We run assembly, polishing and packing lines at several sites and repair our own machines. For these lines we need a compact six-axis industrial arm, 300 a year.

1. It carries 8 kg, tool included, with the load's centre up to 50 mm ahead of the tool face. Reach is 712 mm from the base axis to the wrist centre.
2. Speed is at least 230°/s on the first three axes and 360°/s on the last three. The base turns ±150°, the wrist bends ±110° and the tool turns ±180°.
3. It returns to a taught point within ±0.05 mm.
4. Two fitters lift it into place: 50 kg at most. It works between machine frames, so it may be no more than 280 mm wide with everything on it.
5. It stands on our pedestals, which have four M12 threads on a 164 mm square. Our tools fit ISO 9409-1-31.5-4-M5. A separate 220 V cabinet holds the drives and the stop circuit.
6. Two 4 mm air lines and twelve signal cores, for 24 V and up to 1 A each, must reach the forearm. No line may hang outside the arm.
7. There is polishing dust and splashing: IP54.
8. When power fails, it holds its pose and remembers its position. Whatever keeps that memory must be renewable with the arm in place.
9. If the base, shoulder or elbow axis hits its end stop at full speed and load, only cheap, replaceable parts may be spoiled.
10. Our fitters have hand tools. A damaged line to the elbow or wrist must not mean new wiring for the whole arm.
11. Price aim: 9,000 euros without the cabinet.
12. The maker is a machine-building shop. It can't heat-treat aluminium, and tooling must pay for itself within one year's 300 arms.

## Design

**What 8 kg asks of each axis**

The load weighs 78.5 N. Stretched out level, its centre is 340 + 332 + 93 + 50 = 815 mm from the shoulder axis J2, which makes 64 N m. The links add about as much, so J2 holds 128 N m. The elbow, J3, holds about 52 N m. J4 and J5 see 78.5 × 0.143 = 11.2 N m, or 12 with the wrist itself.

±0.05 mm at that radius is about 13 seconds of arc. A planetary gear with one minute of backlash would already give 0.24 mm, so all six reducers are strain-wave units with crossed-roller bearings.

**Where drives and cables pass each other**

| Choice | Taken | Rejected | Why |
|---|---|---|---|
| Shoulder and elbow | Forks: drive in one cheek, cables through a hollow journal in the other | One-sided joints, cables through the reducer | With cables in the middle of J2, its motor would have to sit beside the axis and need one more belt. The arm would also hang from a single bearing |
| J3 motor | Across the upper arm, 159 mm below the elbow, with a belt | On the elbow axis | It would block the cable way, and its 1.6 kg would add 2.5 N m to J2, which has 9 to spare |
| Links | Sand castings | Milled from solid | The upper arm alone would need a block of 487 × 206 × 170 mm, 46 kg |
| Motors | Standard housed servos | Frameless motors built into the joints | Each would need its own housing, brake and encoder fitted, against the price aim |

Pressure die casting is out as well, since its dies would not pay back on 300 arms.

The J2 motor lies on its axis in the root of the upper arm, and its tail reaches into the hollow journal opposite. That keeps the shoulder to 250.5 mm, hose pad included. The J5 motor lies across a forearm 120 mm wide. It fits because it is a short-frame type, 89 mm long plus a 20 mm shaft.

**Torque and speed, axis by axis**

The output screws are counted at 2, 4, 6 and 8 kN for M3 to M6, with friction of 0.15.

| Axis | Gravity, N m | Overall ratio | Rated / peak, N m | Screws hold, N m | Speed, °/s | Motor, rpm |
|---|---|---|---|---|---|---|
| J1 | 0 | 80 × 40/32 = 100 | 118 / 304 | 389 | 255 | 4,250 |
| J2 | 128 | 100 | 137 / 333 | 475 | 290 | 4,833 |
| J3 | 52 | 80 | 63 / 137 | 211 | 330 | 4,400 |
| J4 | 12 | 50 × 36/30 = 60 | 16 / 34 | 72 | 490 | 4,900 |
| J5 | 12 | 100 × 24/28 = 86 | 16 / 37 | 58 | 410 | 5,857 |
| J6 | load off its axis only | 50 | 11 / 23 | 44 | 680 | 5,667 |

All motors stay under 6,000 rpm. J1's crossed rollers also carry a static tilting moment of about 140 N m, to be confirmed against the supplier's rating.

**Stops that give way**

J1 meets a soft S355 pin, Ø14 at its root, that bends in a well in the deck. At J2 and J3, hard Ø13 pins crush small blocks of soft aluminium. A rigid stop would pass the whole blow to the castings. The moving links alone bring an estimated 89, 100 and 32 J. With rotors and wave generators it is 129, 143 and 48 J.

J2's blocks are 20 mm long and 10 × 8 mm in section. At about 150 MPa they yield under 12 kN, so 143 J crushes one by 12 mm. The upper arm meets the floor between the shoulder's cheeks at about 139° forward and 102° back. J2's travel therefore ends at 130° forward and 93° back, and the pins meet their blocks 0.5° later. That leaves 8.3° at either end, which is 15 mm at the pins' radius of 106.5 mm. With travel to 135° and 97° the blocks would have only 6 and 8 mm, and the castings would touch.

J3's blocks are 14 mm long and 6 × 5 mm in section. They yield under 4.5 kN, so 48 J crushes one by 11 mm. Forward, the pin meets its block at 65.5°. The forearm meets the front edge of the floor between the upper arm's cheeks at about 70°, or at 68° when J4 has turned it on its side. That leaves only 3 to 5 mm at the pin's radius of 73.5 mm, so there the castings touch.

**Pieces, materials, processes**

| Pieces | Material | Process |
|---|---|---|
| Base, shoulder, upper arm, elbow housing and cap, forearm, wrist body, six side covers | A356, bought in T6 | sand cast, milled, painted |
| Three journals, tool flange | C45 | turned; journal seats ground |
| J5 input shaft | 42CrMo4 | turned, hardened, ground |
| J2 and J6 adapters, J2 hub, J5 input cap | 6061-T6 | turned |
| J1 and J4 pulleys; tension block | 6061-T6 | cut from toothed bar; sawn |
| Motor plates, bottom plate | S235 | laser; motor plates then milled |
| Rear and service plates, battery hatch, junction bracket | stainless 304 | laser; bracket bent |
| Lid over J1 | 5052 | laser |
| Journal liners, J1 guard tube, J4 collar, access plug | acetal | turned |
| J4 guard tube; J4 guide | stainless 304; PA12 | sawn tube; sintered |
| Stop pins; J1 stop; crush blocks | 42CrMo4; S355; 3003 | turned; turned; sawn |
| Gaskets | NBR, 0.5 mm | laser |
| Battery board | FR4 | etched, soldered |

The six link castings part on the arm's middle plane. Their straight sides have 1° of draft, and most machined faces 2 mm of stock. The shop has no furnace for them, so the foundry delivers them in T6. The bearing seats of the upper-arm and forearm forks are finished in line.

Motors, reducers, belts, bearings, connectors and air fittings are bought.

**Getting the lines through six joints**

Everything enters at the rear plate and runs inside. In the J1 guard tube, bore 30 mm, the lines fill about 35% of the section. In the J4 tube, bore 16.6 mm, they fill 54%. J4 twists 590 mm of harness, so ±185° is about 313° per metre. Acetal liners cover the three journals. No line crosses J6, because air and signals end on the forearm.

The lines to elbow and wrist part at their own connectors under the left elbow cover, so an upper or lower half can be renewed alone.

**Keeping dust out**

Covers and plates lie on gaskets. At J1 the shoulder's skirt overlaps an upstand on the base by 4 mm, and two Ø3 holes drain the deck.

**Building and repairing it**

Each drive is built on the bench. The order is base, shoulder, upper arm, elbow, forearm, wrist, then harness and covers, though the J2 and J6 leads are tied in earlier, as J2 and the wrist are built. Belts are tensioned by sliding the motor plates.

The backup cell for the encoders stands on the back of a four-screw hatch in the rear plate. It comes out with the hatch and is changed with the supply on and the stop button latched in. That takes the 220 V off the motors and closes the brakes, while the encoders stay fed.

**Check against the brief**

1. Reach: met, at 712 mm. Load: not shown yet. By estimate gravity stays within every rated torque, but J2 is the tightest, at 128 of 137 N m, and half of that is a guess at the links' weight. It has to be worked out piece by piece before release. Heat in a hard cycle is to be tested.
2. Speed and travel: met. The slowest of the first three axes makes 255°/s and of the last three 410°/s. Travel is ±170°, ±122.5° and ±360°. At full speed the reducers' inputs turn at up to 4,833 rpm at J2 and 6,833 at J5, to be confirmed against the supplier's limits.
3. Repeatability: to be tested.
4. Mass and width: the width is met, at 250.5 mm with the arm pointing forward. The mass, put at 44 kg, is to be weighed.
5. Pedestal, tool and supply: met, with four Ø13 holes on a 164 mm square, four M5 on a 31.5 mm circle and 220 V motors fed from the cabinet.
6. Air and signals: met, with twelve cores rated 1.5 A and two 4 mm tubes.
7. IP54: to be tested.
8. Power failure: the memory is met, and its cell is reached from outside. All six motors have spring-applied brakes. Holding is to be tested, above all at J2, whose brake must bear 128 / 100 = 1.28 N m.
9. End stops: missed at J3. Forward, its block needs 11 mm for the full 48 J and has 3 to 5 before the castings touch. Before release J3's forward limit must come in from 65° to about 58°. The model still has it at 65°. By estimate J2's block takes the full 143 J in 12 mm and has 15 before the castings touch. J1 isn't shown: at 355 MPa its Ø14 pin bends under 162 N m, so 129 J turn it by 46°. Whether the well and the shoulder's lug allow that must be worked out, and the pin made thicker if not. All three are to be tested at full speed and load. The J1 pin stands under the shoulder, which has to come off to renew it.
10. Wiring: met for the J4 to J6 leads, the air and the signals. The J3 leads have no connector on the way and must be drawn through from the rear plate. That stays open: they need connectors in the upper arm, or the buyer's word that drawing in a single lead will do.
11. Price: not costed. Quotes for all pieces have to be added up before release. Sand castings, housed motors and laser-cut plates serve it.
12. Maker's limits: heat treatment is met, with T6 castings bought in. The payback of the patterns and core boxes is not costed, and needs the foundry's tooling price spread over 300 arms.

Weak spots still open:
- J4 and J6 have no hard stop and rely on the controller. An overrun of J4 would overtwist its harness, so it needs a stop unless the buyer agrees to do without, which he is still to be asked.
- The J1 and J4 belts encircle the harness, so lines must be unplugged to renew them. The J1 motor comes out from below, with the arm off its pedestal. Whether this suits the buyer's fitters is still to be asked.
- Thick places in the castings may stay porous, above all the shoulder's left ring and the rim of the upper arm's left cheek. The first castings are to be sectioned there, and the moulds given feeders or chills if pores show.

design.py (build123d, millimetres) builds the pieces and their assembly, and ends with product, the parts list, where each made piece names the folder of its shop programs. Its other words: bodies: what moves as one, the first standing still; joins: how the copies of a body hold; cables: drawn only; order: each copy with the way it comes from, and how far; show: about six seconds of the product at work; stands: false if it is held, hung or bolted down; mounted: what a wall, door or bench holds; yearly: how many are made in a year; spec: the ratings, loads, sizes and flows of such a product; drives: what moves each axis; tools: tool points with their payload; tolerances: datums, sizes and fits that matter, by piece. Part 1 of 5:

FILE: design.py
"""Six-axis compact industrial arm, 712 mm reach, 8 kg payload: six aluminium castings, six servo motors with brakes, six strain wave reducers, four belts."""
import functools
import math
from typing import NamedTuple

from build123d import *


# ---------------------------------------------------------------- axes
J2_X, J2_Z = 40, 383  # shoulder axis: ahead of J1, above the floor
ARM = 340  # shoulder axis to elbow axis
RISE = 40  # elbow axis to the forearm's axis
FORE = 330  # elbow axis to the wrist centre
HAND = 93  # wrist centre to the tool face
TILT = 23  # the wrist points down by this much
J2 = Pos(J2_X, 0, J2_Z)
J3 = J2 * Pos(0, 0, ARM)
J5 = J3 * Pos(FORE, 0, RISE)
WRIST = J5 * Rot(0, TILT, 0)
RANGE1, RANGE2, RANGE3, FOLD = (-170, 170), (-93, 130), (-177, 65), 122.5  # the wrist folds so far either way
OVERRUN = 0.5  # past its range, an axis meets its stop

# ---------------------------------------------------------------- shop sizes
STOCK = 2  # left on a casting where it is machined
DRAFT = 1  # the castings part on the robot's middle plane
FIT = 0.04  # comes off a spigot that centres in an H7 bore
PRESS, DRIVEN, SEAT = 0.08, 0.035, 0.01  # too large by so much: plastic in metal, a stop pin in its casting (s6), a journal in its bearing (k6)
SMALL_SEAT = 0.004  # likewise a shaft in a miniature bearing (k5)
LEAD_IN, TICK = 0.5, 1  # the chamfer of a seat, and the depth of a zero mark
SLOT_TRAVEL, SLOT_PLAY = 0.6, 0.02  # a dowel's slot is so much longer and wider than the dowel
DOWEL_ZONE = 0.02  # the position tolerance of the dowel and the pilot at J3
GASKET, SQUEEZED = 0.5, 0.4  # the sheet under each cover and plate, as cut and as clamped
CORD, GLAND_W, GLAND_DEPTH = 1.5, 2, 1.2  # O-rings and their grooves
PITCH = {3: 0.5, 4: 0.7, 5: 0.8, 6: 1, 8: 1.25}
CLEAR = {3: 3.4, 4: 4.5, 5: 5.5, 6: 6.6}
HEAD = {3: 5.5, 4: 7, 5: 8.5, 6: 10}
RIGHT, LEFT = -1, 1


# ---------------------------------------------------------------- bought drive units
class Reducer(NamedTuple):
    """A strain wave unit with its own crossed roller bearing and lip seals. Its flange stands on z = 0; the output looks up, the input down."""
    name: str
    od: float
    flange: float
    pcd: float
    screws: int
    m: int
    body: float  # above the flange
    spigot: float  # below it; in a unit of no depth, the bore that centres an input cap
    depth: float
    out_z: float
    out_d: float
    out_pcd: float
    out_screws: int
    out_m: int
    thread: float  # its depth in the output
    pin_pcd: float
    shaft: float
    reach: float  # of the input, below the flange
    ratio: int
    rated: float
    peak: float
    grams: tuple

    @property
    def pin(self):  # the dowel that clocks the output
        return min(self.out_m, 5)


class Hollow(NamedTuple):
    """The end of a hollow input, to which its pulley is screwed."""
    bore: float
    pilot: float
    end: float
    pcd: float
    m: int


class Motor(NamedTuple):
    """An AC servo motor with brake and absolute encoder. Its face lies on z = 0 and the shaft looks up."""
    name: str
    square: float
    pcd: float
    m: int
    flange: float
    pilot: float
    shaft: float
    shaft_l: float
    stator: float
    brake: float
    length: float
    plugs: tuple  # how far from the axis and from the face
    rated: float
    peak: float
    grams: tuple


GEAR1 = Reducer("hollow unit size 32", 147, 11, 132, 12, 5, 115, 115, 32.5, 25, 97, 72, 12, 5, 11, 72, 44, 39.5, 80, 118, 304, (1950, 760, 830))
GEAR2 = Reducer("cup unit size 32", 138, 15, 125, 12, 6, 113, 72, 3, 57, 84, 66, 12, 6, 13, 66, 34, 2, 100, 137, 333, (2000, 750, 450))
GEAR3 = Reducer("shaft unit size 25", 104, 9, 95, 12, 4, 84, 84, 12, 33, 66, 44, 8, 6, 13, 44, 14, 35, 80, 63, 137, (950, 480, 250))
GEAR4 = Reducer("hollow unit size 17", 84, 7, 74, 12, 3, 64, 64, 28.5, 20, 54, 40, 12, 3, 7, 40, 24, 35.5, 50, 16, 34, (475, 185, 185))
GEAR5 = Reducer("open flat unit size 17", 74, 5, 68, 12, 3, 62, 40, 0, 18.5, 54, 24, 8, 4, 5.2, 32.5, 8, 12.5, 100, 16, 37, (130, 150, 80))
GEAR6 = Reducer("flat unit size 17", 74, 12, 68, 12, 3, 62, 38, 3.5, 15, 56, 49, 6, 3, 7, 49, 16, 2, 50, 11, 23, (195, 175, 50))
HOLLOW = {GEAR1: Hollow(36, 39, 54, 45, 4), GEAR4: Hollow(19, 21, 32, 25.5, 3)}
MOTOR750 = Motor("750 W", 80, 90, 5, 8, 70, 19, 35, 66, 90, 125.5, (37, 106), 2.39, 7.16, (2300, 650))
MOTOR400 = Motor("400 W", 60, 70, 4, 7, 50, 14, 30, 58, 84, 114, (30, 104), 1.27, 3.82, (1250, 350))
MOTOR150 = Motor("150 W", 40, 46, 4, 5, 30, 8, 20, 52, 76, 99, (20, 90), 0.48, 1.43, (550, 130))
MOTOR100 = Motor("100 W", 40, 46, 4, 5, 30, 8, 20, 42, 66, 89, (20, 54), 0.32, 0.95, (470, 110))
KEY = {8: 3, 14: 5, 19: 6}  # DIN 6885 keys, by shaft
END_SCREW = {8: 3, 14: 5, 19: 6}  # in a motor's shaft


class Belt(NamedTuple):
    """A round-tooth belt of ISO 13050, H3M or H5M, from a motor's flanged pulley to a reducer's plain one."""
    pitch: float
    width: float
    teeth: int
    driver: int
    driven: int

    def radius(self, teeth):
        return teeth * self.pitch / (2 * math.pi)

    @property
    def land(self):  # from the pitch line to the pulley's rim
        return {3: 0.38, 5: 0.57}[self.pitch]

    @property
    def tooth(self):  # the belt's: height and half the width
        return {3: (1.17, 0.85), 5: (2.06, 1.47)}[self.pitch]

    @property
    def groove(self):  # the pulley's: depth, radii of the floor and of the tips, angle of the flanks
        return {3: (1.28, 0.91, 0.3, 15), 5: (2.16, 1.56, 0.48, 10)}[self.pitch]

    @property
    def face(self):  # a flanged pulley, over all
        return self.width + {3: 3, 5: 4.5}[self.pitch]

    @property
    def centres(self):
        rest = self.pitch * (self.teeth - (self.driver + self.driven) / 2)
        return round((rest + math.sqrt(rest ** 2 - 8 * (self.radius(self.driven) - self.radius(self.driver)) ** 2)) / 4, 2)

    @property
    def slant(self):  # of the free runs, in radians
        return math.asin((self.radius(self.driver) - self.radius(self.driven)) / self.centres)


BELT1, BELT3, BELT4, BELT5 = Belt(5, 15, 64, 32, 40), Belt(5, 15, 88, 24, 24), Belt(3, 9, 60, 30, 36), Belt(3, 6, 90, 28, 24)


class Journal(NamedTuple):
    """A hollow journal with its ball bearing, opposite a reducer. The snap ring has no lugs, which would rub on the thin outer ring."""
    d: float
    od: float
    width: float
    groove: float
    clip: float
    band: float
    bore: float
    grams: tuple


JOURNAL2 = Journal(100, 125, 13, 98, 2.5, 3.4, 92, (175, 140, 21))
JOURNAL3 = Journal(60, 78, 10, 58.8, 1.5, 2.3, 50, (58, 46, 5))
JOURNAL5 = Journal(50, 65, 7, 48.8, 1.5, 2.3, 44, (28, 23, 4))


class Bearing(NamedTuple):
    """A miniature ball bearing of the J5 input shaft."""
    name: str
    d: float
    od: float
    width: float
    grams: tuple


CAP_BEARING, END_BEARING = Bearing("shielded ball bearing 688-2Z", 8, 16, 5, (2.2, 1.6)), Bearing("sealed ball bearing 686-2RS", 6, 13, 5, (1.6, 1.1))


class Clip(NamedTuple):
    """A P-clip: the room in its eye, its band and its leg, and the screw."""
    eye: tuple
    band: float
    width: float
    leg: float
    reach: float
    m: int

    @property
    def middle(self):  # of the eye, above the seat
        return self.band + self.eye[1] / 2


BUNDLE3, BUNDLE4 = 16.5, 14.1  # the nine lines that pass J3 and the seven that pass J4, packed tight
CLIP, LEAD_CLIP = Clip((30, 15), 2, 12, 1.6, 22, 4), Clip((6.4, 6.4), 1, 8, 1, 8.5, 3)
CLIP3, CLIP4 = Clip((BUNDLE3, BUNDLE3), 2, 12, 1.6, 16, 4), Clip((BUNDLE4, BUNDLE4), 2, 12, 1.6, 15, 4)


class Connector(NamedTuple):
    """A latched pair of housings for crimp contacts, in three rows at a pitch of 4.2; the socket snaps into a panel."""
    name: str
    columns: int
    spots: list  # across the panel, and up it

    @property
    def size(self):
        return 4.2 * self.columns + 1.4, 14


# ---------------------------------------------------------------- places
def above(z, x=0, y=0):
    return Pos(x, y, z)


def below(z, x=0, y=0):
    return Pos(x, y, z) * Rot(180, 0, 0)


def side(way, y, x=0, z=0):
    """On the right or left side, y from the middle, looking out."""
    return Pos(x, way * y, z) * Rot(-90 * way, 0, 0)


def ahead(x, y=0, z=0):
    return Pos(x, y, z) * Rot(0, 90, 0)


def behind(x, y=0, z=0):
    return Pos(x, y, z) * Rot(0, -90, 0)


def polar(r, angle):
    return r * math.cos(math.radians(angle)), r * math.sin(math.radians(angle))


def ring(place, pcd, count, start=None):
    """A bolt circle; by default no screw lies on the middle line."""
    start = 180 / count if start is None else start
    return [place * Pos(*polar(pcd / 2, start + 360 * k / count)) for k in range(count)]


def flipped(place, z=0):
    return place * Pos(0, 0, z) * Rot(180, 0, 0)


def lifted(places, z):
    return [p * Pos(0, 0, z) for p in places]


def xyz(vector):
    return [round(v, 4) for v in vector]


def lug_angle(pin, limit, buffer):
    """The angle, in the side view, of the lug that a stop pin meets through a buffer so long when its axis overruns a limit."""
    beyond = OVERRUN + math.degrees(math.asin((STOP_D / 2 + buffer) / math.hypot(*pin)))
    return math.degrees(math.atan2(pin[1], pin[0])) - limit - math.copysign(beyond, limit)


def on_lug(pin, limit, buffer, y):
    """On that lug's face in the right cheek, looking at the pin's middle."""
    r = math.sqrt(math.hypot(*pin) ** 2 - (STOP_D / 2 + buffer) ** 2)
    return Rot(0, -lug_angle(pin, limit, buffer), 0) * (above if limit > 0 else below)(0, r, -y)


def motor_holes(place, motor):
    return ring(place, motor.pcd, 4) if motor.square > 40 else ring(place, motor.pcd, 2, 45)


# ---------------------------------------------------------------- base
BARREL, BARREL_WALL, SEAM, BASE_BLEND = 99, 6.5, 212, 4
FOOT, FOOT_T, FOOT_R, FOOT_HOLES, FOOT_HOLE = 202, 18, 16, 164, 13  # four M12 floor bolts
DOWELS = [(64, -88), (-64, 88)]  # 8 H7
BOX_X, BOX_HALF, BOX_TOP, BOX_WALL, SILL = -140, 63, 187, 9, 12
INDEX_X, INDEX_W = -113, 12  # the block that carries the zero mark of J1
DIMPLE_X, DIMPLE_Z, DIMPLE_D = -20, 156, 10  # in the barrel's right side
DECK, DECK_T = 205, 13  # the J1 reducer sits on it
PAN, PAN_SEAT, PAN_OPENING, PAN_T = 90, 5, 78, 2  # bottom plate
SHELF, SHELF_T, PLATE1_T, BELT1_Z = 143, 11, 6, 157.5
MOTOR1_X, MOTOR1_Z = -BELT1.centres, SHELF - PLATE1_T
PLATE1_SCREWS = [(x, y) for x in (-18, 14) for y in (-46, 46)]
PAN_SCREWS = [polar(84, a) for a in (-100, -35, 35, 100)] + [(-128, -35), (-128, 35)]
JACK1_X, JACK1_Y, LUG_L = -129, 45, 13  # two jack screws draw the motor plate back, from behind the rear plate
STOP_D, STOP_H = 13, 10  # the stop pins of J2 and J3
STOP2_DEPTH, STOP3_DEPTH, STOP_BOSS = 45, 20, 24
BUFFER2, BUFFER3 = (10, 8, 20), (6, 5, 14)  # the blocks of soft aluminium that those pins crush against their lugs
STOP1_R, STOP1_D, STOP1_TIP, STOP1_DEPTH, STOP1_H = 82, 14, 10, 36, 30.5  # the pin that stops J1 by bending
WELL, WELL_DEPTH, WEEP_D, WEEP_Y = (17, 34), 12, 3, 10  # it has room to bend in a well, through which the deck drains
LUG1_W, CRADLE_D = 22, 16  # the shoulder's lug meets it with a milled cradle on either side
UPSTAND_R, UPSTAND_TOP, UPSTAND_GAP, SEAL1 = 95, 216.5, 0.6, 120  # the skirt overlaps the rim, and an O-ring lies under the reducer
TRUNK_Y, TRUNK_Z, TIE_X, TIE_HOLE = 47, 42, -44, 61  # the harness passes the J1 motor, tied to a lug
REAR_T, HATCH_T = 4, 2
REAR_SCREWS = [(y, z) for y in (-58.5, 58.5) for z in (6, 94, 182)]
HATCH_Z, HATCH, HATCH_SCREWS = 141.5, (84, 44), (72, 32)
PLUG_Z, PLUG_SCREWS, PLUG_CUTOUT, PLUG_BODY, PLUG_FLANGE = 44, (83, 32), (65, 35), (73, 43), 4  # heavy-duty connector, size 10B
HOUSING_H, HOOD_H, GLAND_Y = 28, 79, 17
PORT_Z, AIR_Y, VENT_Y, USER_Y, USER_SCREWS = 98, (23, 1), 43.5, -30, 20
EARTH_X, EARTH_Y, EARTH_Z = -128, -47, 74
BOARD, BOARD_T, BOARD_HOLE, BUSH = (30, 60), 1.6, 3.2, (6, 8)  # the battery board stands on two bushes behind the hatch, and comes out with it
BOARD_SCREWS, BOARD_PLUG = [(-9.5, -26), (-9.5, 26)], (-10.5, 14)
CELL_AT, CELL_PEGS, CELL_PEG_D = (5.5, -26), [(-6, 2.75), (6, 49.23)], 2.64  # the plus pin of the AA holder, and its pegs
UNION_M, UNION_NUT = 10, 5  # bulkhead fittings M10 x 1

# ---------------------------------------------------------------- shoulder, about J2
# Rows of a limb: place along it, the two edges, half the width, how full the section is at either edge, crown, lean, shift of the widest line.
SHOULDER_ROWS = [(0, -89.5, 89.5, 123.5, 12, 12, 0.04, 14), (-25, -95, 84, 123, 13, 8.5, 0.04, 12), (-55, -100, 74, 121, 11, 6.5, 0.03, 9),
                 (-85, -106, 62, 116, 7, 5.6, 0.02, 6),
                 (-112, -114, 54, 110, 3.6, 4.1, 0.01, 3), (-135, -125.5, 54, 104, 2.5, 2.7, 0, 1), (-155, -135, 58, 100, 2.1, 2.1, 0, 0),
                 (-168, -138.5, 59, 99, 2, 2, 0, 0), (-178, -139, 59, 99, 2, 2, 0, 0)]
SHOULDER_WALL, SHOULDER_GAP, SHOULDER_SEAT, SHOULDER_STEP = 6.5, 69.5, 94, -138
SHOULDER_FLOOR = [(-150, -125), (-112, -111), (-55, -100), (-10, -102), (20, -112), (45, -126), (80, -152)]
SHOULDER_POCKET = [(0, 0, 76.5), (-73, -108, 14), (6, -108, 14)]
SHOULDER_SCREWS = [(*polar(81.5, 158), 113), (*polar(81.5, 82), 113), (*polar(81.5, 12), 113), (-94, -55, 107), (58, -70, 107), (-68, -129, 97.5),
                   (15, -129, 97.5)]  # x, z, the head's seat
SKIRT, TABLE, TABLE_T = SEAM + 0.5 - J2_Z, DECK + GEAR1.out_z - J2_Z, 10  # the table is screwed to the J1 output
LID_Z, LID_D, LID_T, LID_OPENING, LID_PCD = -107, 100, 2, 82, 91  # over the screws of the J1 output
TUBE1_D, COLLAR1, COLLAR_T = 34, 48, 2  # the cable guard tube of J1
HUB_BORE, HUB_D, HUB_PCD, HUB_T, HUB_CAP, HUB_SEAL = 140, 159, 150, 6, 6.5, 42  # in the right cheek
GREASE_SEAL = (6.7, 10, 1)  # the hub's grease plug is tightened on a bonded seal
CHEEK2_BORE, JOURNAL2_D, JOURNAL2_PCD, JOURNAL2_Y, JOURNAL2_T = 128, 149, 139, 78, 5  # in the left cheek
STOP2, LUG2_R = [(-23, 104), (23, 104)], (97, 114.5)  # two stop pins on the arm run in a relief of the right cheek
PAD_Z, PAD_HOLES = -154, 19  # the oval pads on the skirt; the right one is recessed, the left one tapped
RIGHT_PAD, LEFT_PAD = side(RIGHT, 102.5, -J2_X, PAD_Z), side(LEFT, 106, -J2_X, PAD_Z)
COVER_WALL = 4

# ---------------------------------------------------------------- upper arm, about J2
ARM_HALF, ARM_WALL, ARM_GAP, ARM_SEAT = 67, 6, 61, 103
BEAM_ROWS = [(z, back, front, ARM_HALF, 17, 17, 0.09, lean) for z, back, front, lean in
             [(0, -85, 85, -10), (20, -85, 82, -8), (50, -85, 71, -4), (82, -85, 61, -1), (113, -85, 52, 0), (144, -84.5, 44, 0), (183, -81.5, 35, 0),
              (212, -76.5, 27, 0)]]
BEAM_ROOM_ROWS = [(z, back, front, ARM_HALF - ARM_WALL, 12.5, 12.5, 0.09, lean) for z, back, front, lean in
                  [(0, -79, 79, -10), (20, -79, 76, -8), (50, -79, 64.5, -4), (82, -79, 54.5, -1), (113, -78, 45.5, 0), (144, -75, 38, 0), (183, -70, 30, 0),
                   (228, -64, 28, 0)]]
CHEEK_TOP, CHEEK_LOW, CHEEK_LOW_AT = 62.5, 55, (-21.5, 184)  # radius about J3; radius and centre of the lower end
CHEEK_BACK, CHEEK_FRONT = [(-68.5, 305), (-73.5, 262), (-76.2, 221)], [(34.8, 219), (40.5, 257), (50.5, 293)]
CHEEK_ROWS = [(0, -3.3, 24), (45, -2.3, 23), (62, -1.8, 19), (69, -1.5, 11.5), (77, -1.2, 7), (88, -0.7, 3), (103, 0, 0), (111, 1.2, 0), (117, 4.5, 0),
              (120.6, 10.5, 0), (122, 20, 0)]  # y, drawn in by, chin
CHEEK_RIM, CHEEK_FLOOR, CHIN_BLEND = 8.3, 69, 8
ARM_FLOOR = [(-95, 203), (-60, 221), (-20, 227), (15, 221.5), (45, 204), (75, 178)]
ARM_SCREWS = [(x, ARM + z) for x, z in (polar(58.3, a) for a in (167, 90, 9))] + [(-69, 268), (37, 260)]
ARM_SCREWS += [(CHEEK_LOW_AT[0] + x, CHEEK_LOW_AT[1] + z) for x, z in (polar(50.8, a) for a in (187, 270, 349))]
ARM_SCREW_SEAT, ARM_BOSS = 109, 15
ADAPTER2_Y, ADAPTER2_T, ADAPTER2_PILOT, WEB2, MOTOR2_Y, BEARING2_Y, SEAL2 = 43, 4, 110, 12, 38, 53, (76, 74)
GEAR3_Y, MOTOR3_Y, PLATE3_T, BELT3_Y, JOURNAL3_Y, BEARING3_Y = 80, 84, 6, 105.5, 71, 48
MOTOR3_X = CHEEK_LOW_AT[0]
MOTOR3_Z = ARM - math.sqrt(BELT3.centres ** 2 - MOTOR3_X ** 2)
PLATE3_SCREWS = [(x, z) for x in (-36, 36) for z in (-8, 8)]
CHEEK3_BORE, JOURNAL3_D, JOURNAL3_PCD, JOURNAL3_T = 80, 97, 88.5, 5
STOP3, LUG3_R = (52, 52), (65.5, 83)  # the stop pin on the elbow housing runs between two lugs of the right cheek
WINDOW3 = (63, 68)  # the J3 motor goes in through it
CLIP3_X, CLIP3_Y, CLIP3_Z = -24, 93, 266  # the middle of the clip from which the loop of J3 starts
JUNCTION_X, JUNCTION_Y, JUNCTION_Z = -21, 70, 202  # below it the harness parts, on a bracket under the left cover
BRACKET_W, BRACKET_H, BRACKET_FOOT, BRACKET_T, BRACKET_SCREWS = 88, 44, 30, 1.5, [(-28, 22), (28, 22)]
SIGNAL_ROW, POWER_ROW = 14, 34.5
POWER_PORTS = Connector("Power", 2, [(u, POWER_ROW) for u in (-36, -6, -21)])  # J4, J5 and J6
ENCODER_PORTS = Connector("Encoder", 3, [(u, SIGNAL_ROW) for u in (33.5, 14, -5.5)])
USER_PORT, AIR_PORTS = Connector("User", 5, [(-29.5, SIGNAL_ROW)]), [(u, POWER_ROW) for u in (34, 14)]
JUNCTIONS = POWER_PORTS, ENCODER_PORTS, USER_PORT

# ---------------------------------------------------------------- elbow housing, about J3
ELBOW_ROWS = [(8, -75, 87, 72, 6, 6, 0.22, 0, 0), (25, -73.5, 88.5, 71.5, 5.6, 5.6, 0.21, 0, 4), (45, -66, 90, 69, 4.8, 4.6, 0.18, 0, 11),
              (62, -54, 90.5, 64, 3.8, 3.3, 0.1, 0, 14),
              (74, -40, 91, 57.5, 2.8, 2.5, 0.03, 0, 11), (82, -24, 91, 53, 2.2, 2.1, 0, 0, 5), (87, -13.5, 91, 51.3, 2, 2, 0, 0, 1),
              (93, -10.5, 91, 51, 2, 2, 0, 0, 0)]
ELBOW_ROOM_ROWS = [(8, -70, 82, 67, 6, 6, 0.22, 0, 0), (25, -68, 83.5, 66, 5.6, 5.6, 0.21, 0, 4), (45, -60, 85, 63, 4.8, 4.6, 0.18, 0, 10),
                   (62, -46, 85.5, 57, 3.7, 3.3, 0.1, 0, 11), (76, -25, 85.5, 49, 2.5, 2.3, 0.02, 0, 6)]
ELBOW_HALF, ELBOW_WALL, NECK, CAP_X = 58, 5, 88, -50
ELBOW_PADS, ELBOW_PAD_TOP = [(28, 22), (62, 15)], 94  # middle and length of the two pads on top
OUTPUT3_Y, WEB3, DATUM3 = GEAR3_Y - GEAR3.out_z, 8, 26  # the web's bore carries the axis from one clamping to the next
DOWEL3_SUNK = 7.5  # the dowel of J3 is pressed so far into that web
POST_X, PLATE4_T, BELT4_X = 41, 5, 47.5
MOTOR4_X, MOTOR4_Z = POST_X - PLATE4_T, RISE - BELT4.centres
PLATE4_SCREWS, PLATE4_FOOT = [(y, z) for y in (-27, 27) for z in (-9, 9)], 28
JACK4_Z, JACK4_SEAL = -61, (3.6, 7.5, 1)  # a jack screw, sunk in the underside on a bonded seal, draws the motor plate down
SIGHT_Y, SIGHT_Z = (-38, -12), (14.5, 28)  # a window in plate and post: through it the belt's right span is plucked, and read with a sonic meter
GUIDE_SCREWS, GUIDE_T, GUIDE_HUB = [(-6, -27), (-6, 27)], 9, 17  # the harness guide behind the J4 pulley
WING_X, WING_Y, WING_TIES, TONGUE = 5, (18, 22.5), (32, 42), 10  # the harness rises beside the guide's wing, tied to the tongue at its end
CAP_Y, CAP_Z, CAP_SEAT = 41, 6, 59.5  # the cap's two screws lie sunk under plugs
CAP_LAND = 0.5  # the dome's rim ends in a land and not in a feather edge
BLANK_SEAT, BLANK_HEAD, BLANK_L = 8.5, (10, 1.2), 4  # a plug's head lies on a spot face, so far above its screw's seat

# ---------------------------------------------------------------- forearm, about the wrist centre
FORE_ROWS = [(1, -46.5, 46.5, 59.5, 6, 6, 0.08), (-25, -48.5, 48.5, 60, 6, 6, 0.08), (-80, -50, 50, 60, 5.5, 5.5, 0.08), (-130, -50, 50, 59, 4.3, 4.3, 0.07),
             (-170, -49.8, 49.8, 56.8, 3.2, 3.2, 0.04),
             (-210, -50.2, 50.2, 53.2, 2.3, 2.3, 0), (-247, -51, 51, 50.8, 2, 2, 0)]
FORE_BACK, FORE_WALL, FORE_GAP, FORE_SEAT, FORE_ROOT = NECK + 0.5 - FORE, 4.5, 33, 46, -60
FORE_COVER_TIP, FORE_COVER_OVAL, FORE_COVER_WALL = -205, (130, 51), 3.4
FORE_SCREWS = [(-199, 0), (40.5, 0)] + [(x, way * z) for x, z in ((-155, 32.5), (-75.5, 40.5), (-6, 40)) for way in (1, -1)]
FORE_SCREW_SEAT = 51
OUTPUT4_X, WEB4, ACCESS_D, ACCESS_SUNK = NECK + GEAR4.out_z - FORE, 8, 48, 8.5
TUBE4_D, TUBE4_WALL, TUBE4_L, TUBE4_IN, TUBE4_SEAT, COLLAR4 = 18, 0.7, 86, 8, 28, 33  # the cable guard tube of J4 in its collar
CLIP4_X, CLIP4_Y, CLIP4_Z = -148, -8, -28  # the middle of the clip at which the coil of J4 ends
GEAR5_Y, MOTOR5_Y, PLATE5_T, BELT5_Y, BEARING5_Y = 43.5, 36, 5, 51.5, 34.5
CAP5_RIM, CAP5_HUB, SEAL5, LIP_SEAL, KEY5_L = 2, 22, 56, (12, 3), 6  # the cap of the J5 reducer carries its input shaft
MOTOR5_X, BLOCK_X, BLOCK = -BELT5.centres, -127.5, 8
BLOCK_Y, BELT5_ROOM = MOTOR5_Y + (PLATE5_T - BLOCK) / 2, 56.8
PLATE5_SCREWS = [(x, z) for x in (-12, 12) for z in (-26, 26)]
PORTS_X, PORTS_Z, PORTS, PORTS_T, PORTS_WINDOW = -138, 48, (80, 52), 2, (60, 44, 9)  # the user's plate on top
PORTS_SCREWS = [(x, y) for x in (-35.5, 35.5) for y in (-12, 12)]
PORTS_AIR, PORTS_USER, SOCKET_M = [(-16, -11), (4, -11)], (-6, 10), 16
LEADS_X, LEADS_Z = -100, 23.5  # two wide clips on the left cheek guide the J6 leads, which turn and slide in them
COIL_X, COIL_Y, COIL_Z, COIL_R = (-128, -85), (-4, 34), 33, 17.5  # their slack coils, over and under the J5 motor
ROOT_FLAT, ROOT_SLOPE = 17, (38, 40)  # the fork's root falls back above and below its flat middle
WRIST_BUFFER, WRIST_BUFFER_Z = (7, 24, 5), 30  # polyurethane on either slope

# ---------------------------------------------------------------- wrist, about its centre, x along J6
WRIST_ROWS = [(0, -51, 51, 42, 4, 4, 0.15), (12, -50, 50, 42, 3.7, 3.7, 0.13), (28, -46, 46, 41, 2.8, 2.8, 0.06), (45, -41.3, 41.3, 39.3, 2.1, 2.1, 0),
              (65, -38.3, 38.3, 38.3, 2, 2, 0)]
WRIST_HALF, WRIST_WALL, WRIST_FLAT, WRIST_FACE, WRIST_BORE = 30.5, 4.5, 98, 60, 56
OUTPUT5_Y, WEB5, RING_Y, RING_T, RING_D, RING_PCD, RING_HOLE = GEAR5_Y - GEAR5.out_z, 4, 29, 3, 54, 38, 32
DOWEL5_SUNK = 4.5  # the dowel of J5 is pressed through the web
ADAPTER6_D, ADAPTER6_T, MOTOR6_X, SEAL6, NOTCH6, FLANGE_SEAL = 76.6, 8, 58, (56, 33), 3.5, 19
GEAR6_X = WRIST_FACE + ADAPTER6_T
PIN6_SHANK, PIN6_TIGHT, PIN6_COLLAR, PIN6_SEAT = 3.5, 0.005, (4.5, 1), (5, 1.2)  # the diamond pin of J6 and its collar's counterbore
FLANGE_D, FLANGE_T, FLANGE_PILOT, FLANGE_RECESS, FLANGE_PCD = 67, 6.5, 40, 20, 31.5  # ISO 9409-1-31.5-4-M5


# ================================================================ machining features
class Cut(NamedTuple):
    """One machined feature. Each place lies on the finished face and looks out of the metal.
    Over is how far the metal may stand above it, cored the hole that is there before, or the diameter that a step is cut in from."""
    name: str
    kind: str  # face, pocket, contour, step (round a spigot), groove, bore, seat (H7), drill, ream (H7), slot, tap, back (a spot face behind a web), tick
    places: list
    size: object  # a diameter; a face's length and width; the outline of a pocket or a contour; a tick's length
    depth: float = 0
    over: float = 0
    cored: float = 0


def turned(*profile):
    """A solid about z from (radius, z) corners."""
    return Solid.revolve(Face(Wire.make_polygon([(r, 0, z) for r, z in profile])), 360, Axis.Z)


def rod(place, d, low, high, taper=0):
    """A round along a place's z; it narrows upward by the taper."""
    return turned((0, low), (d / 2, low), (d / 2 - (high - low) * math.tan(math.radians(taper)), high), (0, high)).moved(place)


def through(thickness, m):
    """How deep a tap goes through a wall."""
    return thickness + 2 * PITCH[m] + 0.2


def pilot_depth(cut):
    return cut.depth + 2.5 * PITCH[cut.size]


def dowel_slot(pin):
    with BuildSketch(mode=Mode.PRIVATE) as outline:
        SlotCenterToCenter(SLOT_TRAVEL, pin + SLOT_PLAY)
    return outline.face()


def tools(cut):
    """What a feature takes away."""
    if cut.kind == "face":
        tool = Solid.make_box(*cut.size, cut.over, Plane((-cut.size[0] / 2, -cut.size[1] / 2, 0)))
    elif cut.kind == "pocket":
        tool = Solid.extrude(cut.size.moved(Pos(0, 0, -cut.depth)), (0, 0, cut.depth + cut.over))
    elif cut.kind == "contour":
        rim = cut.size.outer_wire()
        tool = Solid.extrude(Face(Wire.make_circle(rim.length), [rim]).moved(Pos(0, 0, -cut.depth)), (0, 0, cut.depth + cut.over))
    elif cut.kind == "slot":
        tool = Solid.extrude(dowel_slot(cut.size), (0, 0, -cut.depth))
    elif cut.kind == "tick":
        slots = [wrapped([(way * cut.size / 2, 0, r) for way in (-1, 1)]).outer_wire().moved(above(r - cut.depth)) for r in (0.02, cut.depth + cut.over)]
        tool = Solid.make_loft(slots, ruled=True)
    else:
        r, top = cut.size / 2, cut.over
        if cut.kind == "tap":
            core = r - PITCH[cut.size] / 2
            tool = turned((0, top), (r, top), (r, -cut.depth), (core, -cut.depth), (core, -pilot_depth(cut)), (0, -pilot_depth(cut) - 0.36 * core))
        elif cut.kind == "seat":
            tool = turned((0, top + 0.1), (r + LEAD_IN, top + 0.1), (r + LEAD_IN, 0), (r, -LEAD_IN), (r, -cut.depth), (0, -cut.depth))
        elif cut.kind == "step":
            tool = turned((r, 0), (cut.cored / 2, 0), (cut.cored / 2, top), (r, top))
        elif cut.kind == "groove":
            tool = turned((r - GLAND_W / 2, 0), (r + GLAND_W / 2, 0), (r + GLAND_W / 2, -cut.depth), (r - GLAND_W / 2, -cut.depth))
        else:
            tool = turned((0, top), (r, top), (r, -cut.depth), (0, -cut.depth))
    return [tool.moved(p) for p in cut.places]


def machine(cuts):
    """Cuts the features, in their order, from the part that is being built."""
    for cut in cuts:
        add(tools(cut), mode=Mode.SUBTRACT)


def output_cuts(gear, place, web, turn=0, dowel="ream"):
    """The holes of a piece that is screwed to a reducer's output. The pilot centres it and the dowel clocks it;
    on the large outputs the dowel stands in a radial slot, so that the two don't bind."""
    return [Cut("Output screws", "drill", ring(place, gear.out_pcd, gear.out_screws), CLEAR[gear.out_m], web),
            Cut("Dowel", dowel, ring(place, gear.pin_pcd, 1, turn), gear.pin, web)]


def zero_mark(place, length):
    """A vee along the place's x. Two of them face each other across each joint, and line up at its zero."""
    return Cut("Zero mark", "tick", [place], length, TICK, 1.5)


def threads(cuts):
    return [{"male": False, "d": c.size, "pitch": PITCH[c.size], "from": xyz(p.position), "to": xyz((p * Pos(0, 0, -c.depth)).position)}
            for c in cuts if c.kind == "tap" for p in c.places]


# ================================================================ sculpted forms
UPRIGHT, LEVEL = Location(), Location(Plane((0, 0, 0), (0, 0, 1), (1, 0, 0)))


def even(rows, count):
    """Rows at even steps, on curves that pass through the given ones and never overshoot them."""
    steps = [math.hypot(b[0] - a[0], max(abs(v - u) for u, v in zip(a[1:4], b[1:4]))) for a, b in zip(rows, rows[1:])]
    rates = [[(v - u) / h for u, v in zip(a, b)] for a, b, h in zip(rows, rows[1:], steps)]
    slopes = [rates[0], *([2 * p * q / (p + q) if p * q > 0 else 0 for p, q in zip(a, b)] for a, b in zip(rates, rates[1:])), rates[-1]]
    out = []
    for i in range(count):
        s, k = i * sum(steps) / (count - 1), 0
        while k < len(steps) - 1 and s > steps[k]:
            s, k = s - steps[k], k + 1
        t, h = s / steps[k], steps[k]
        out.append([(1 + 2 * t) * (1 - t) ** 2 * a + t * (1 - t) ** 2 * h * p + t * t * (3 - 2 * t) * b + t * t * (t - 1) * h * q
                    for a, b, p, q in zip(rows[k], rows[k + 1], slopes[k], slopes[k + 1])])
    return out


def section(frame, at, low, high, half, full_low, full_high, crown=0, lean=0, shift=0):
    """A limb's outline at one place: two smooth halves that meet on its sides."""
    plane, mid, halves = Plane(frame * Pos(0, 0, at) * Rot(0, lean, 0)), (low + high) / 2 + shift, []
    for reach, way, full in ((high - mid, 1, full_high), (low - mid, -1, full_low)):
        points = []
        for k in range(25):
            s, c = math.sin(k * math.pi / 24), math.cos(k * math.pi / 24)
            size = ((s * s + crown * c * c) ** (full / 2) + abs(c) ** full) ** (-1 / full)
            points.append(plane.from_local_coords((mid + reach * size * s, way * half * size * c * (1 + crown ** (full / 2)) ** (1 / full))))
        halves.append(Edge.make_spline(points, [plane.x_dir * reach * w * math.pi / 24 for w in (1, -1)], parameters=list(range(25)), scale=False))
    return Wire(halves)


def limb(frame, rows, wall=0):
    """A loft through the rows, closed at the first one by a barrel about the joint; with a wall, the room inside it."""
    wires = [section(frame, *row) for row in even([(r[0], r[1] + wall, r[2] - wall, r[3] - wall, *r[4:]) for r in rows], 16)]
    trunk, rim = Solid.make_loft(wires), wires[0].edges()[0]
    a, b = rim @ 0, rim @ 1
    way = math.copysign(1, ((a + b) / 2 - trunk.center()).dot((b - a).cross(rim @ 0.5 - a)))
    return trunk.fuse(Solid.revolve(Face(Wire([rim, Edge.make_line(a, b)])), 180, Axis(a, (b - a) * way))).solid()


def outline_at(solid, place):
    """A solid's section through a place, drawn on XY."""
    return max(solid.intersect(Plane(place)).faces(), key=lambda f: f.area).moved(place.inverse())


def slab(outline, y0, y1):
    """A side view's outline, drawn on XY, as a prism across the robot."""
    return Solid.extrude(outline.moved(side(RIGHT, -y0)), (0, y1 - y0, 0))


def sided(outline, way, y0, y1):
    return slab(outline, way * y0, way * y1)


def block(x0, x1, y0, y1, z0, z1):
    return Solid.make_box(x1 - x0, y1 - y0, z1 - z0, Plane((x0, y0, z0)))


def drafted(x0, x1, z0, z1, half):
    """A block across the parting that narrows by the draft to either side."""
    def outline(y):
        less = abs(y) * math.tan(math.radians(DRAFT))
        return Wire.make_polygon([(x0 + less, y, z0 + less), (x1 - less, y, z0 + less), (x1 - less, y, z1 - less), (x0 + less, y, z1 - less)])
    return Solid.make_loft([outline(y) for y in (-half, 0, half)], ruled=True)


def rounded(x0, x1, z0, z1, r):
    with BuildSketch(mode=Mode.PRIVATE) as outline:
        with Locations(((x0 + x1) / 2, (z0 + z1) / 2)):
            RectangleRounded(x1 - x0, z1 - z0, r)
    return outline.face()


def centred(length, width, r, x=0, y=0):
    return rounded(x - length / 2, x + length / 2, y - width / 2, y + width / 2, r)


def pad(place, length, width, height, foot=4):
    """An oval pad whose top lies at the place."""
    with BuildPart(mode=Mode.PRIVATE) as oval:
        with BuildSketch():
            SlotOverall(length, width)
        extrude(amount=-height - foot, taper=-6)
    return oval.solid().moved(place)


def wrapped(circles):
    """The outline of a band drawn tight round circles (x, y, radius), listed anticlockwise."""
    normals = [math.atan2(b[1] - a[1], b[0] - a[0]) - math.acos((a[2] - b[2]) / math.dist(a[:2], b[:2])) for a, b in zip(circles, circles[1:] + circles[:1])]
    on = lambda c, t: (c[0] + c[2] * math.cos(t), c[1] + c[2] * math.sin(t))
    edges = []
    for k, circle in enumerate(circles):
        start, end = normals[k - 1], normals[k]
        edges += [Edge.make_three_point_arc(on(circle, start), on(circle, start + (end - start) % math.tau / 2), on(circle, end)),
                  Edge.make_line(on(circle, end), on(circles[(k + 1) % len(circles)], end))]
    return Face(Wire(edges))


def sector(r0, r1, start, end, z=0):
    """Part of a ring about a joint at the height z, in the side view."""
    at = lambda r, a: Vector(polar(r, a)) + Vector(0, z)
    return Face(Wire([Edge.make_three_point_arc(at(r0, start), at(r0, (start + end) / 2), at(r0, end)), Edge.make_line(at(r0, end), at(r1, end)),
                      Edge.make_three_point_arc(at(r1, end), at(r1, (start + end) / 2), at(r1, start)), Edge.make_line(at(r1, start), at(r0, start))]))


def fork_gap(floor, half, corner, lower=0):
    """The room between two cheeks, above a humped floor."""
    # The core meets the pattern in a sharp edge
    floor = [(x, z - lower) for x, z in floor]
    with BuildPart(mode=Mode.PRIVATE) as gap:
        with BuildSketch(Plane.XZ):
            with BuildLine():
                Spline(*floor)
                Polyline(floor[-1], (140, floor[-1][1]), (140, 430), (floor[0][0], 430), floor[0])
            make_face()
        extrude(amount=half, both=True)
        fillet(gap.edges().filter_by(GeomType.BSPLINE), corner)
    return gap.solid()


def eased(*profile):
    """A turned piece's section, anticlockwise in (radius, z), with its outside corners broken."""
    out = []
    for a, b, c in zip(profile[-1:] + profile[:-1], profile, profile[1:] + profile[:1]):
        u, v = Vector(a) - Vector(b), Vector(c) - Vector(b)
        if b[0] and abs(u.dot(v)) < 1e-9 and v.cross(u).Z > 0 and min(u.length, v.length) > 0.95:
            out += [tuple(round(q, 3) for q in Vector(b) + w.normalized() * 0.4)[:2] for w in (u, v)]
        else:
            out.append(b)
    return out


def lathe_piece(profile, cuts=(), grooves=()):
    """A turned piece with its grooves (inner and outer radius, from z to z) and holes."""
    with BuildPart() as piece:
        with BuildSketch(Plane.XZ):
            Polygon(*profile, align=None)
            for r0, r1, z0, z1 in grooves:
                with Locations((r0, z0)):
                    Rectangle(r1 - r0, z1 - z0, align=Align.MIN, mode=Mode.SUBTRACT)
        revolve(axis=Axis.Z)
        machine(cuts)
    return piece.part


def gasket(cover, seat):
    """Cut to the face with which a right cover lies on its seat."""
    face = max((f for f in cover.faces().filter_by(Plane.XZ) if abs(f.center().Y + seat + SQUEEZED) < 0.01), key=lambda f: f.area)
    with BuildPart() as sheet:
        extrude(face.moved(side(RIGHT, seat + SQUEEZED).inverse()), GASKET, dir=(0, 0, 1))
    return sheet.part


# ================================================================ base
def keyhole(r, back, half, corner):
    with BuildSketch() as plan:
        Circle(r)
        with Locations((back, 0)):
            Rectangle(-back, 2 * half, align=(Align.MIN, Align.CENTER))
        fillet(plan.vertices().filter_by(lambda v: abs(abs(v.Y) - half) < 0.01 and v.X > back + 1), corner[0])
        if corner[1]:
            fillet(plan.vertices().group_by(Axis.X)[0], corner[1])
    return plan.face()


def pan_outline(less=0):
    return keyhole(PAN - less, BOX_X + 7 + less, BOX_HALF - 4 - less, (12, 11 - less))


def pan_opening():
    return keyhole(PAN_OPENING, BOX_X + 18, BOX_HALF - BOX_WALL, (12, 5))


@functools.cache
def base_skin():
    """Barrel, rear box, foot and index block, with stock below, above and behind."""
    low = -2 * STOCK  # the foot and the box have draft from the middle plane
    barrel = rod(above(0), 2 * BARREL, -10, UPSTAND_TOP + 10) & drafted(-200, 200, low, UPSTAND_TOP + 1.5 * STOCK, 110)
    plan = keyhole(BARREL, BOX_X - 10, BOX_HALF, (30, 0))
    with BuildPart() as box:
        add(drafted(BOX_X - 1.5 * STOCK, 200, low, BOX_TOP + 0.6, 110))
        add(rod(above(0), 2 * BARREL - 0.2, 0, BOX_TOP + 2 * BASE_BLEND))
        fillet(box.edges(Select.NEW).filter_by(lambda e: abs(e.center().Z - BOX_TOP) < 3), BASE_BLEND)
        extrude(plan.moved(Pos(0, 0, -10)), SEAM, dir=(0, 0, 1), mode=Mode.INTERSECT)
        fillet(box.edges().filter_by(lambda e: e.center().Z > BOX_TOP - 3 and e.center().X > BOX_X and abs(abs(e.center().Y) - BOX_HALF) < 0.01), 3)
        split(bisect_by=Plane.YZ, keep=Keep.BOTTOM)
    with BuildPart() as index:
        add(drafted(INDEX_X, -BARREL + 4, BOX_TOP - 4, SEAM + STOCK, INDEX_W / 2))
        add(block(INDEX_X - 8, -BARREL + 4, -INDEX_W, INDEX_W, BOX_TOP - 4, BOX_TOP + 0.2))
        fillet(index.edges().filter_by(lambda e: abs(e.center().Z - BOX_TOP - 0.2) < 0.01 and abs(e.center().Y) < INDEX_W / 2 + 0.1
                                       and INDEX_X - 1 < e.center().X < -BARREL), 3)
    with BuildPart() as square:
        add(drafted(-FOOT / 2 - 1, FOOT / 2 + 1, low, SEAM, FOOT / 2))
        fillet(square.edges().filter_by(Axis.Z).filter_by(lambda e: abs(e.center().Y) > 1), FOOT_R)
    with BuildPart() as foot:
        add(drafted(-FOOT, FOOT, low, FOOT_T + 1.5, FOOT / 2 + 10))
        extrude(plan, FOOT_T + 3 * BASE_BLEND, dir=(0, 0, 1))
        fillet(foot.edges(Select.NEW).filter_by(lambda e: e.center().X > BOX_X and abs(e.center().Y) > 1), BASE_BLEND)
        add(square.part, mode=Mode.INTERSECT)
        split(bisect_by=Plane.XZ)
        fillet(foot.edges().filter_by(lambda e: e.center().Z > FOOT_T - 1 and abs(e.center().Y) > BARREL + 1), 1.5)
        mirror(about=Plane.XZ)
    with BuildPart() as skin:
        add([barrel, box.part])
        add(foot.part)
        add(index.part)
        add(rod(side(RIGHT, BARREL - 6, DIMPLE_X, DIMPLE_Z), DIMPLE_D, 0, 8, -5) - rod(above(0), 2 * BARREL - 1.2, 0, SEAM), mode=Mode.SUBTRACT)
    return skin.solid()

@functools.cache
def base_room():
    """The hollow, open below, above and behind."""
    inner, half = BARREL - BARREL_WALL, BOX_HALF - BOX_WALL
    with BuildPart() as box:
        extrude(keyhole(inner - 0.5, BOX_X - 15, half, (36, 0)).moved(Pos(0, 0, SILL)), BOX_TOP - BOX_WALL - SILL)
        fillet(box.edges().group_by(Axis.Z)[-1].filter_by(lambda e: e.center().X > BOX_X - 14), 4)
    with BuildPart() as room:
        with Locations((0, 0, SILL)):
            Cylinder(inner, DECK - DECK_T - SILL, align=(Align.CENTER, Align.CENTER, Align.MIN))
        fillet(room.edges().filter_by(GeomType.CIRCLE), 4)
        add(box.part)
        extrude(pan_opening().moved(Pos(0, 0, -15)), 15 + SILL)
        add(rod(above(DECK), GEAR1.spigot - 2 * STOCK, -DECK_T, 20))
        add(turned((0, STOCK), (inner - STOCK - 2, STOCK), (inner - STOCK, STOCK + 2), (inner - STOCK, 20), (0, 20)).moved(above(DECK)))
        with BuildSketch(Plane.XY.offset(SHELF - STOCK)):  # shelves for the motor plate
            with Locations((MOTOR1_X - 4, 70), (MOTOR1_X - 4, -70)):
                RectangleRounded(56, 62, 5)
        extrude(amount=SHELF_T + STOCK, mode=Mode.SUBTRACT)
        extrude(centred(14, 40, 5, TIE_X, TRUNK_Y + 27.5).moved(above(TRUNK_Z)), 5, both=True, mode=Mode.SUBTRACT)  # lug for the harness
        for length, width, r, depth in ((42, WELL[1] + 10, 8, 5), (40, 2 * STOP1_D + 2, 12, STOP1_DEPTH + 5)):  # under the well, and round the stop's seat
            extrude(centred(length, width, r, 6).moved(STOP1_AT * Pos(0, 0, -depth)), depth + 3, dir=(0, 0, 1), mode=Mode.SUBTRACT)
        for x, spots in ((JACK1_X, [(half, JACK1_Z), (-half, JACK1_Z)]), (EARTH_X - STOCK, [(-half, EARTH_Z)])):  # lugs for the jack screws and the earth screw
            with BuildSketch(Plane.YZ.offset(x)):
                with Locations(*spots):
                    SlotOverall(30, 12)
            extrude(amount=LUG_L, mode=Mode.SUBTRACT)
    return room.solid()


GEAR1_AT = above(DECK)
PLATE1_PLACES = [below(SHELF, MOTOR1_X + x, y) for x, y in PLATE1_SCREWS]
PAN_PLACES = [below(PAN_SEAT, x, y) for x, y in PAN_SCREWS]
REAR_PLACES = [behind(BOX_X, y, z) for y, z in REAR_SCREWS]
JACK1_Z = MOTOR1_Z + PLATE1_T / 2
JACK1_PLACES = [behind(JACK1_X, way * JACK1_Y, JACK1_Z) for way in (RIGHT, LEFT)]
EARTH_AT = behind(EARTH_X, EARTH_Y, EARTH_Z)
STOP1_AT = above(DECK - WELL_DEPTH, STOP1_R)
BASE_CUTS = [
    Cut("Foot", "face", [below(0, -20)], (256, FOOT + 10), over=2.5 * STOCK),
    Cut("Bottom plate recess", "pocket", [below(0)], pan_outline(), PAN_SEAT),
    Cut("Floor bolts", "drill", ring(below(0), FOOT_HOLES * math.sqrt(2), 4), FOOT_HOLE, FOOT_T + 1),
    Cut("Dowels", "ream", [below(0, x, y) for x, y in DOWELS], 8, FOOT_T + 1),
    Cut("Bottom plate screws", "tap", PAN_PLACES, 4, through(SILL - PAN_SEAT, 4)),
    Cut("Tie hole", "drill", [below(TRUNK_Z - 5, TIE_X, TIE_HOLE)], 5, 10),
    Cut("Upstand", "face", [above(UPSTAND_TOP)], (2 * BARREL + 10, 2 * BARREL + 10), over=2.5 * STOCK),
    Cut("Rim", "step", [above(SEAM - 0.5)], 2 * UPSTAND_R, over=UPSTAND_TOP - SEAM + 1, cored=-2 * INDEX_X + 4),
    Cut("Deck", "bore", [GEAR1_AT], 2 * (BARREL - BARREL_WALL), over=UPSTAND_TOP - DECK + 0.5, cored=GEAR1.spigot - 2 * STOCK),
    Cut("O-ring groove", "groove", [GEAR1_AT], SEAL1 + CORD, GLAND_DEPTH),
    Cut("Reducer seat", "seat", [GEAR1_AT], GEAR1.spigot, DECK_T + 1, cored=GEAR1.spigot - 2 * STOCK),
    Cut("Reducer screws", "tap", ring(GEAR1_AT, GEAR1.pcd, GEAR1.screws), GEAR1.m, through(DECK_T, 5)),
    Cut("Well", "pocket", [above(DECK, STOP1_R)], centred(*WELL, 6.5), WELL_DEPTH),
    Cut("Stop", "seat", [STOP1_AT], STOP1_D, STOP1_DEPTH),
    zero_mark(above(SEAM - 0.5, (INDEX_X - BARREL) / 2 - 1), -BARREL - INDEX_X),
    Cut("Rear face", "face", [behind(BOX_X, 0, BOX_TOP / 2)], (BOX_TOP + 12, 2 * BOX_HALF + 10), over=2.5 * STOCK),
    Cut("Rear plate screws", "tap", REAR_PLACES, 4, 9),
    Cut("Earth lug", "pocket", [EARTH_AT], centred(15, 17, 3.2, 0, 1.8), over=STOCK + 1),
    Cut("Earth screw", "tap", [EARTH_AT], 4, 7),
    Cut("Jack screws", "drill", JACK1_PLACES, CLEAR[4], LUG_L),
]
SHELVES = Cut("Shelves", "pocket", [below(SHELF, MOTOR1_X)], centred(90, 106, 18.5), over=STOCK + 0.5)
BASE_JIG = [Cut("Motor plate screws", "tap", PLATE1_PLACES, 5, through(SHELF_T, 5)),
            Cut("Weep holes", "drill", [ahead(BARREL, way * WEEP_Y, DECK - WELL_DEPTH + WEEP_D / 2 + 0.1) for way in (RIGHT, LEFT)], WEEP_D, 11)]


def make_base():
    skin, room = base_skin(), base_room()
    with BuildPart() as base:
        add(skin)
        add(room, mode=Mode.SUBTRACT)
        machine([*BASE_CUTS, SHELVES, *BASE_JIG])
    return base.part


# ================================================================ shoulder
@functools.cache
def shoulder_form():
    return limb(UPRIGHT, SHOULDER_ROWS)


def beyond_shoulder_seat(way, y, step):
    """The room of a shoulder cover: outside y and above the step, which has draft."""
    return Solid.extrude(Face(Wire.make_polygon([(-150, way * y, step), (-150, way * 140, step + 2), (-150, way * 140, 120), (-150, way * y, 120)])),
                         (300, 0, 0))


@functools.cache
def shoulder_skin():
    form = shoulder_form()
    with BuildPart() as skin:
        add(form)
        add(drafted(-200, 200, SKIRT - 2 * STOCK, 200, 140), mode=Mode.INTERSECT)
        for way in (RIGHT, LEFT):
            y, step = SHOULDER_SEAT + STOCK, SHOULDER_STEP + STOCK
            add(Solid.extrude(Face(Wire.make_polygon([(-150, way * y, step), (-150, way * 140, step - 2), (-150, way * 140, 120), (-150, way * y, 120)])),
                              (300, 0, 0)), mode=Mode.SUBTRACT)
        add([pad(RIGHT_PAD, 35, 16, 5), pad(LEFT_PAD, 30, 12, 8)])
        add(drafted(-J2_X - BARREL - 1, -J2_X - BARREL + 6, SKIRT - 1, SKIRT + 11, 4))  # for the zero mark of J1
    return skin.solid()


RELIEF2_Y = ARM_HALF + STOP_H + 1.5


def lugs2(buffer):
    """The angles of the front and the rear lug of J2."""
    return [lug_angle(pin, limit, buffer) for pin, limit in zip(STOP2[::-1], RANGE2[::-1])]


@functools.cache
def shoulder_gap():
    """Between the cheeks, with the relief in which the stop pins of J2 run."""
    gap = fork_gap(SHOULDER_FLOOR, SHOULDER_GAP, 12)
    with BuildPart() as room:
        add(gap)
        add(sided(sector(LUG2_R[0], 140, *lugs2(0)), RIGHT, 50, RELIEF2_Y))
        add(sided(sector(*LUG2_R, *lugs2(BUFFER2[2])), RIGHT, 50, RELIEF2_Y))  # a recess for each buffer
        add(rod(above(LID_Z, -J2_X), LID_D + 2, -12, STOCK), mode=Mode.SUBTRACT)
    return room.solid()


@functools.cache
def shoulder_room():
    """The chamber over J1, the pocket in each cheek and the hollow of the skirt."""
    inside, roof, web = limb(UPRIGHT, SHOULDER_ROWS, SHOULDER_WALL), fork_gap(SHOULDER_FLOOR, SHOULDER_GAP + 7.5, 16, 8), SHOULDER_SEAT - 7
    pockets = [sided(wrapped(SHOULDER_POCKET), way, SHOULDER_GAP + 7.5, SHOULDER_SEAT + 12) - rod(side(way, 0), d + 5, 0, seat + STOCK)
               for way, d, seat in ((RIGHT, HUB_D, SHOULDER_SEAT), (LEFT, JOURNAL2_D, JOURNAL2_Y))]
    with BuildPart() as room:
        add(inside)
        add(block(-150, 60, -web, web, TABLE + TABLE_T, -104), mode=Mode.INTERSECT)
        add(roof, mode=Mode.SUBTRACT)
        add([rod(LID_AT, LID_D + 13, -6.5, 10), rod(flipped(TABLE_AT), LID_OPENING + 6, 0, TABLE_T + STOCK)], mode=Mode.SUBTRACT)
        add(pockets)
        add([rod(CLIP2_AT, 12, -6, 0), rod(EARTH2_AT, 12, -6, STOCK)], mode=Mode.SUBTRACT)
        add([sided(sector(LUG2_R[0] - 6, LUG2_R[1] + 6, angle - 5, angle + 5 + 6 * (angle < 0)), RIGHT, 60, RELIEF2_Y + 6) for angle in lugs2(BUFFER2[2])],
            mode=Mode.SUBTRACT)  # behind the buffers
        add([rod(side(way, 0), d - 2 * STOCK, SHOULDER_GAP, SHOULDER_SEAT + 12) for way, d in ((RIGHT, HUB_BORE), (LEFT, CHEEK2_BORE))])
        add(rod(LID_AT, LID_OPENING - 2 * STOCK, -12, 8))
        add(rod(above(TABLE, -J2_X), TUBE1_D - 2 * STOCK, -8, TABLE_T + 2 * STOCK))
        lug = block(-BARREL, -GEAR1.od / 2 - 1.5, -LUG1_W / 2, LUG1_W / 2, -STOCK, 15).moved(above(LUG1_Z, -J2_X))
        add(rod(above(TABLE, -J2_X), 2 * (BARREL - 7), -30, -3 - STOCK, 3) - lug)
    return room.solid()


LUG1_Z = UPSTAND_TOP + 1 - J2_Z
CRADLES = [Pos(-J2_X) * Rot(0, 0, way * (RANGE1[1] + OVERRUN)) * below(LUG1_Z, STOP1_R, -way * (CRADLE_D - STOP1_TIP) / 2) for way in (RIGHT, LEFT)]
TABLE_AT = below(TABLE, -J2_X)
LID_AT = above(LID_Z, -J2_X)
CLIP2_AT = side(LEFT, 82, -J2_X - CLIP.reach, -89)
EARTH2_AT = side(LEFT, 82, 5, -88)
shoulder_screws = lambda way, y=None: [side(way, y or seat, x, z) for x, z, seat in SHOULDER_SCREWS]
SHOULDER_CUTS = [
    Cut("Skirt", "face", [below(SKIRT, -J2_X)], (2 * BARREL + 14, 2 * BARREL + 14), over=2.5 * STOCK),
    Cut("Table", "bore", [TABLE_AT * Pos(0, 0, 3)], GEAR1.out_d + 24, over=STOCK + 0.5, cored=TUBE1_D - 2 * STOCK),
    Cut("Overlap", "bore", [below(LUG1_Z, -J2_X)], 2 * (UPSTAND_R + UPSTAND_GAP), over=LUG1_Z - SKIRT + 0.5, cored=GEAR1.od),
    Cut("Cradles", "bore", CRADLES, CRADLE_D, TABLE - 4.5 - LUG1_Z),
    Cut("Output pilot", "seat", [TABLE_AT * Pos(0, 0, 3)], GEAR1.out_d, 3, cored=TUBE1_D - 2 * STOCK),
    Cut("Guard tube collar", "bore", [TABLE_AT], COLLAR1 + 0.5, COLLAR_T + 0.1, cored=TUBE1_D - 2 * STOCK),
    Cut("Guard tube seat", "seat", [TABLE_AT * Pos(0, 0, -COLLAR_T - 0.1)], TUBE1_D, TABLE_T + 1, cored=TUBE1_D - 2 * STOCK),
    *output_cuts(GEAR1, TABLE_AT, TABLE_T + STOCK, dowel="slot"),
    Cut("Zero flute", "bore", [below(SKIRT, -J2_X - BARREL - 1.3)], 3, 9),
    Cut("Step", "face", [side(way, SHOULDER_SEAT, -38, SHOULDER_STEP + 25) for way in (RIGHT, LEFT)], (170, 50), over=12),
    Cut("Cover seat", "face", [side(way, SHOULDER_SEAT, -8, -10) for way in (RIGHT, LEFT)], (214, 210), over=2 * STOCK),
    Cut("Oval recess", "pocket", [RIGHT_PAD], SlotOverall(32, 13).face(), 2),
    Cut("Journal seat", "bore", [side(LEFT, JOURNAL2_Y)], JOURNAL2_D + 2, over=STOCK + 0.5, cored=CHEEK2_BORE - 2 * STOCK),
    Cut("Right bore", "seat", [side(RIGHT, SHOULDER_SEAT)], HUB_BORE, SHOULDER_SEAT - SHOULDER_GAP + 0.5, cored=HUB_BORE - 2 * STOCK),
    Cut("Left bore", "seat", [side(LEFT, JOURNAL2_Y)], CHEEK2_BORE, JOURNAL2_Y - SHOULDER_GAP + 0.5, cored=CHEEK2_BORE - 2 * STOCK),
    Cut("Hub screws", "tap", ring(side(RIGHT, SHOULDER_SEAT), HUB_PCD, 12, 0), 5, 11.5),
    Cut("Journal screws", "tap", ring(side(LEFT, JOURNAL2_Y), JOURNAL2_PCD, 6), 4, through(JOURNAL2_Y - SHOULDER_GAP, 4)),
    Cut("Cover screws", "tap", shoulder_screws(RIGHT, SHOULDER_SEAT) + shoulder_screws(LEFT, SHOULDER_SEAT), 4, 8.2),
    Cut("Earth boss", "bore", [EARTH2_AT], 13, over=STOCK + 0.5),
    Cut("Clip and earth screws", "tap", [CLIP2_AT, EARTH2_AT], 4, 8),
    Cut("Pad holes", "tap", [LEFT_PAD * Pos(way * PAD_HOLES / 2) for way in (-1, 1)], 4, 7),
    Cut("Lid seat", "bore", [LID_AT], LID_D + 2.4, over=STOCK + 8.5, cored=LID_OPENING - 2 * STOCK),
    Cut("Table top", "bore", [LID_AT], LID_OPENING, LID_Z - TABLE - TABLE_T, cored=TUBE1_D - 2 * STOCK),
    zero_mark(above(SHOULDER_ROWS[0][2] - 0.7, 0, SHOULDER_GAP + 4) * Rot(0, 0, 90), 10),
]
SHOULDER_JIG = [Cut("Lid screws", "tap", ring(LID_AT, LID_PCD, 4), 3, through(6.5, 3))]
BUFFERS2 = [on_lug(pin, limit, BUFFER2[2], SHOULDER_GAP + BUFFER2[1] / 2) for pin, limit in zip(STOP2, RANGE2)]


def make_shoulder():
    skin, gap, room = shoulder_skin(), shoulder_gap(), shoulder_room()
    with BuildPart() as shoulder:
        add(skin)
        add(gap, mode=Mode.SUBTRACT)
        add(room, mode=Mode.SUBTRACT)
        machine(SHOULDER_CUTS + SHOULDER_JIG)
    return shoulder.part


def cover_cuts(way, seat, middle, size, screws, m, pad_at, pad_holes):
    """A side cover's face and screw holes; the left one has a pad with two blind threads for the user's hose clamps."""
    return [Cut("Seat", "face", [flipped(side(way, seat + SQUEEZED, *middle))], size, over=2.5 * STOCK),
            Cut("Counterbores", "bore", screws, HEAD[m] + 1, over=11 if m == 4 else 7),
            Cut("Screw holes", "drill", [flipped(side(way, seat + SQUEEZED, p.position.X, p.position.Z)) for p in screws], CLEAR[m],
                max(abs(p.position.Y) for p in screws) - seat),
            *[Cut("Pad holes", "tap", [pad_at * Pos(k * pad_holes / 2) for k in (-1, 1)], m, 1.5 * m)] * (way == LEFT)]


SHOULDER_PAD = side(LEFT, 127, 5, 38)
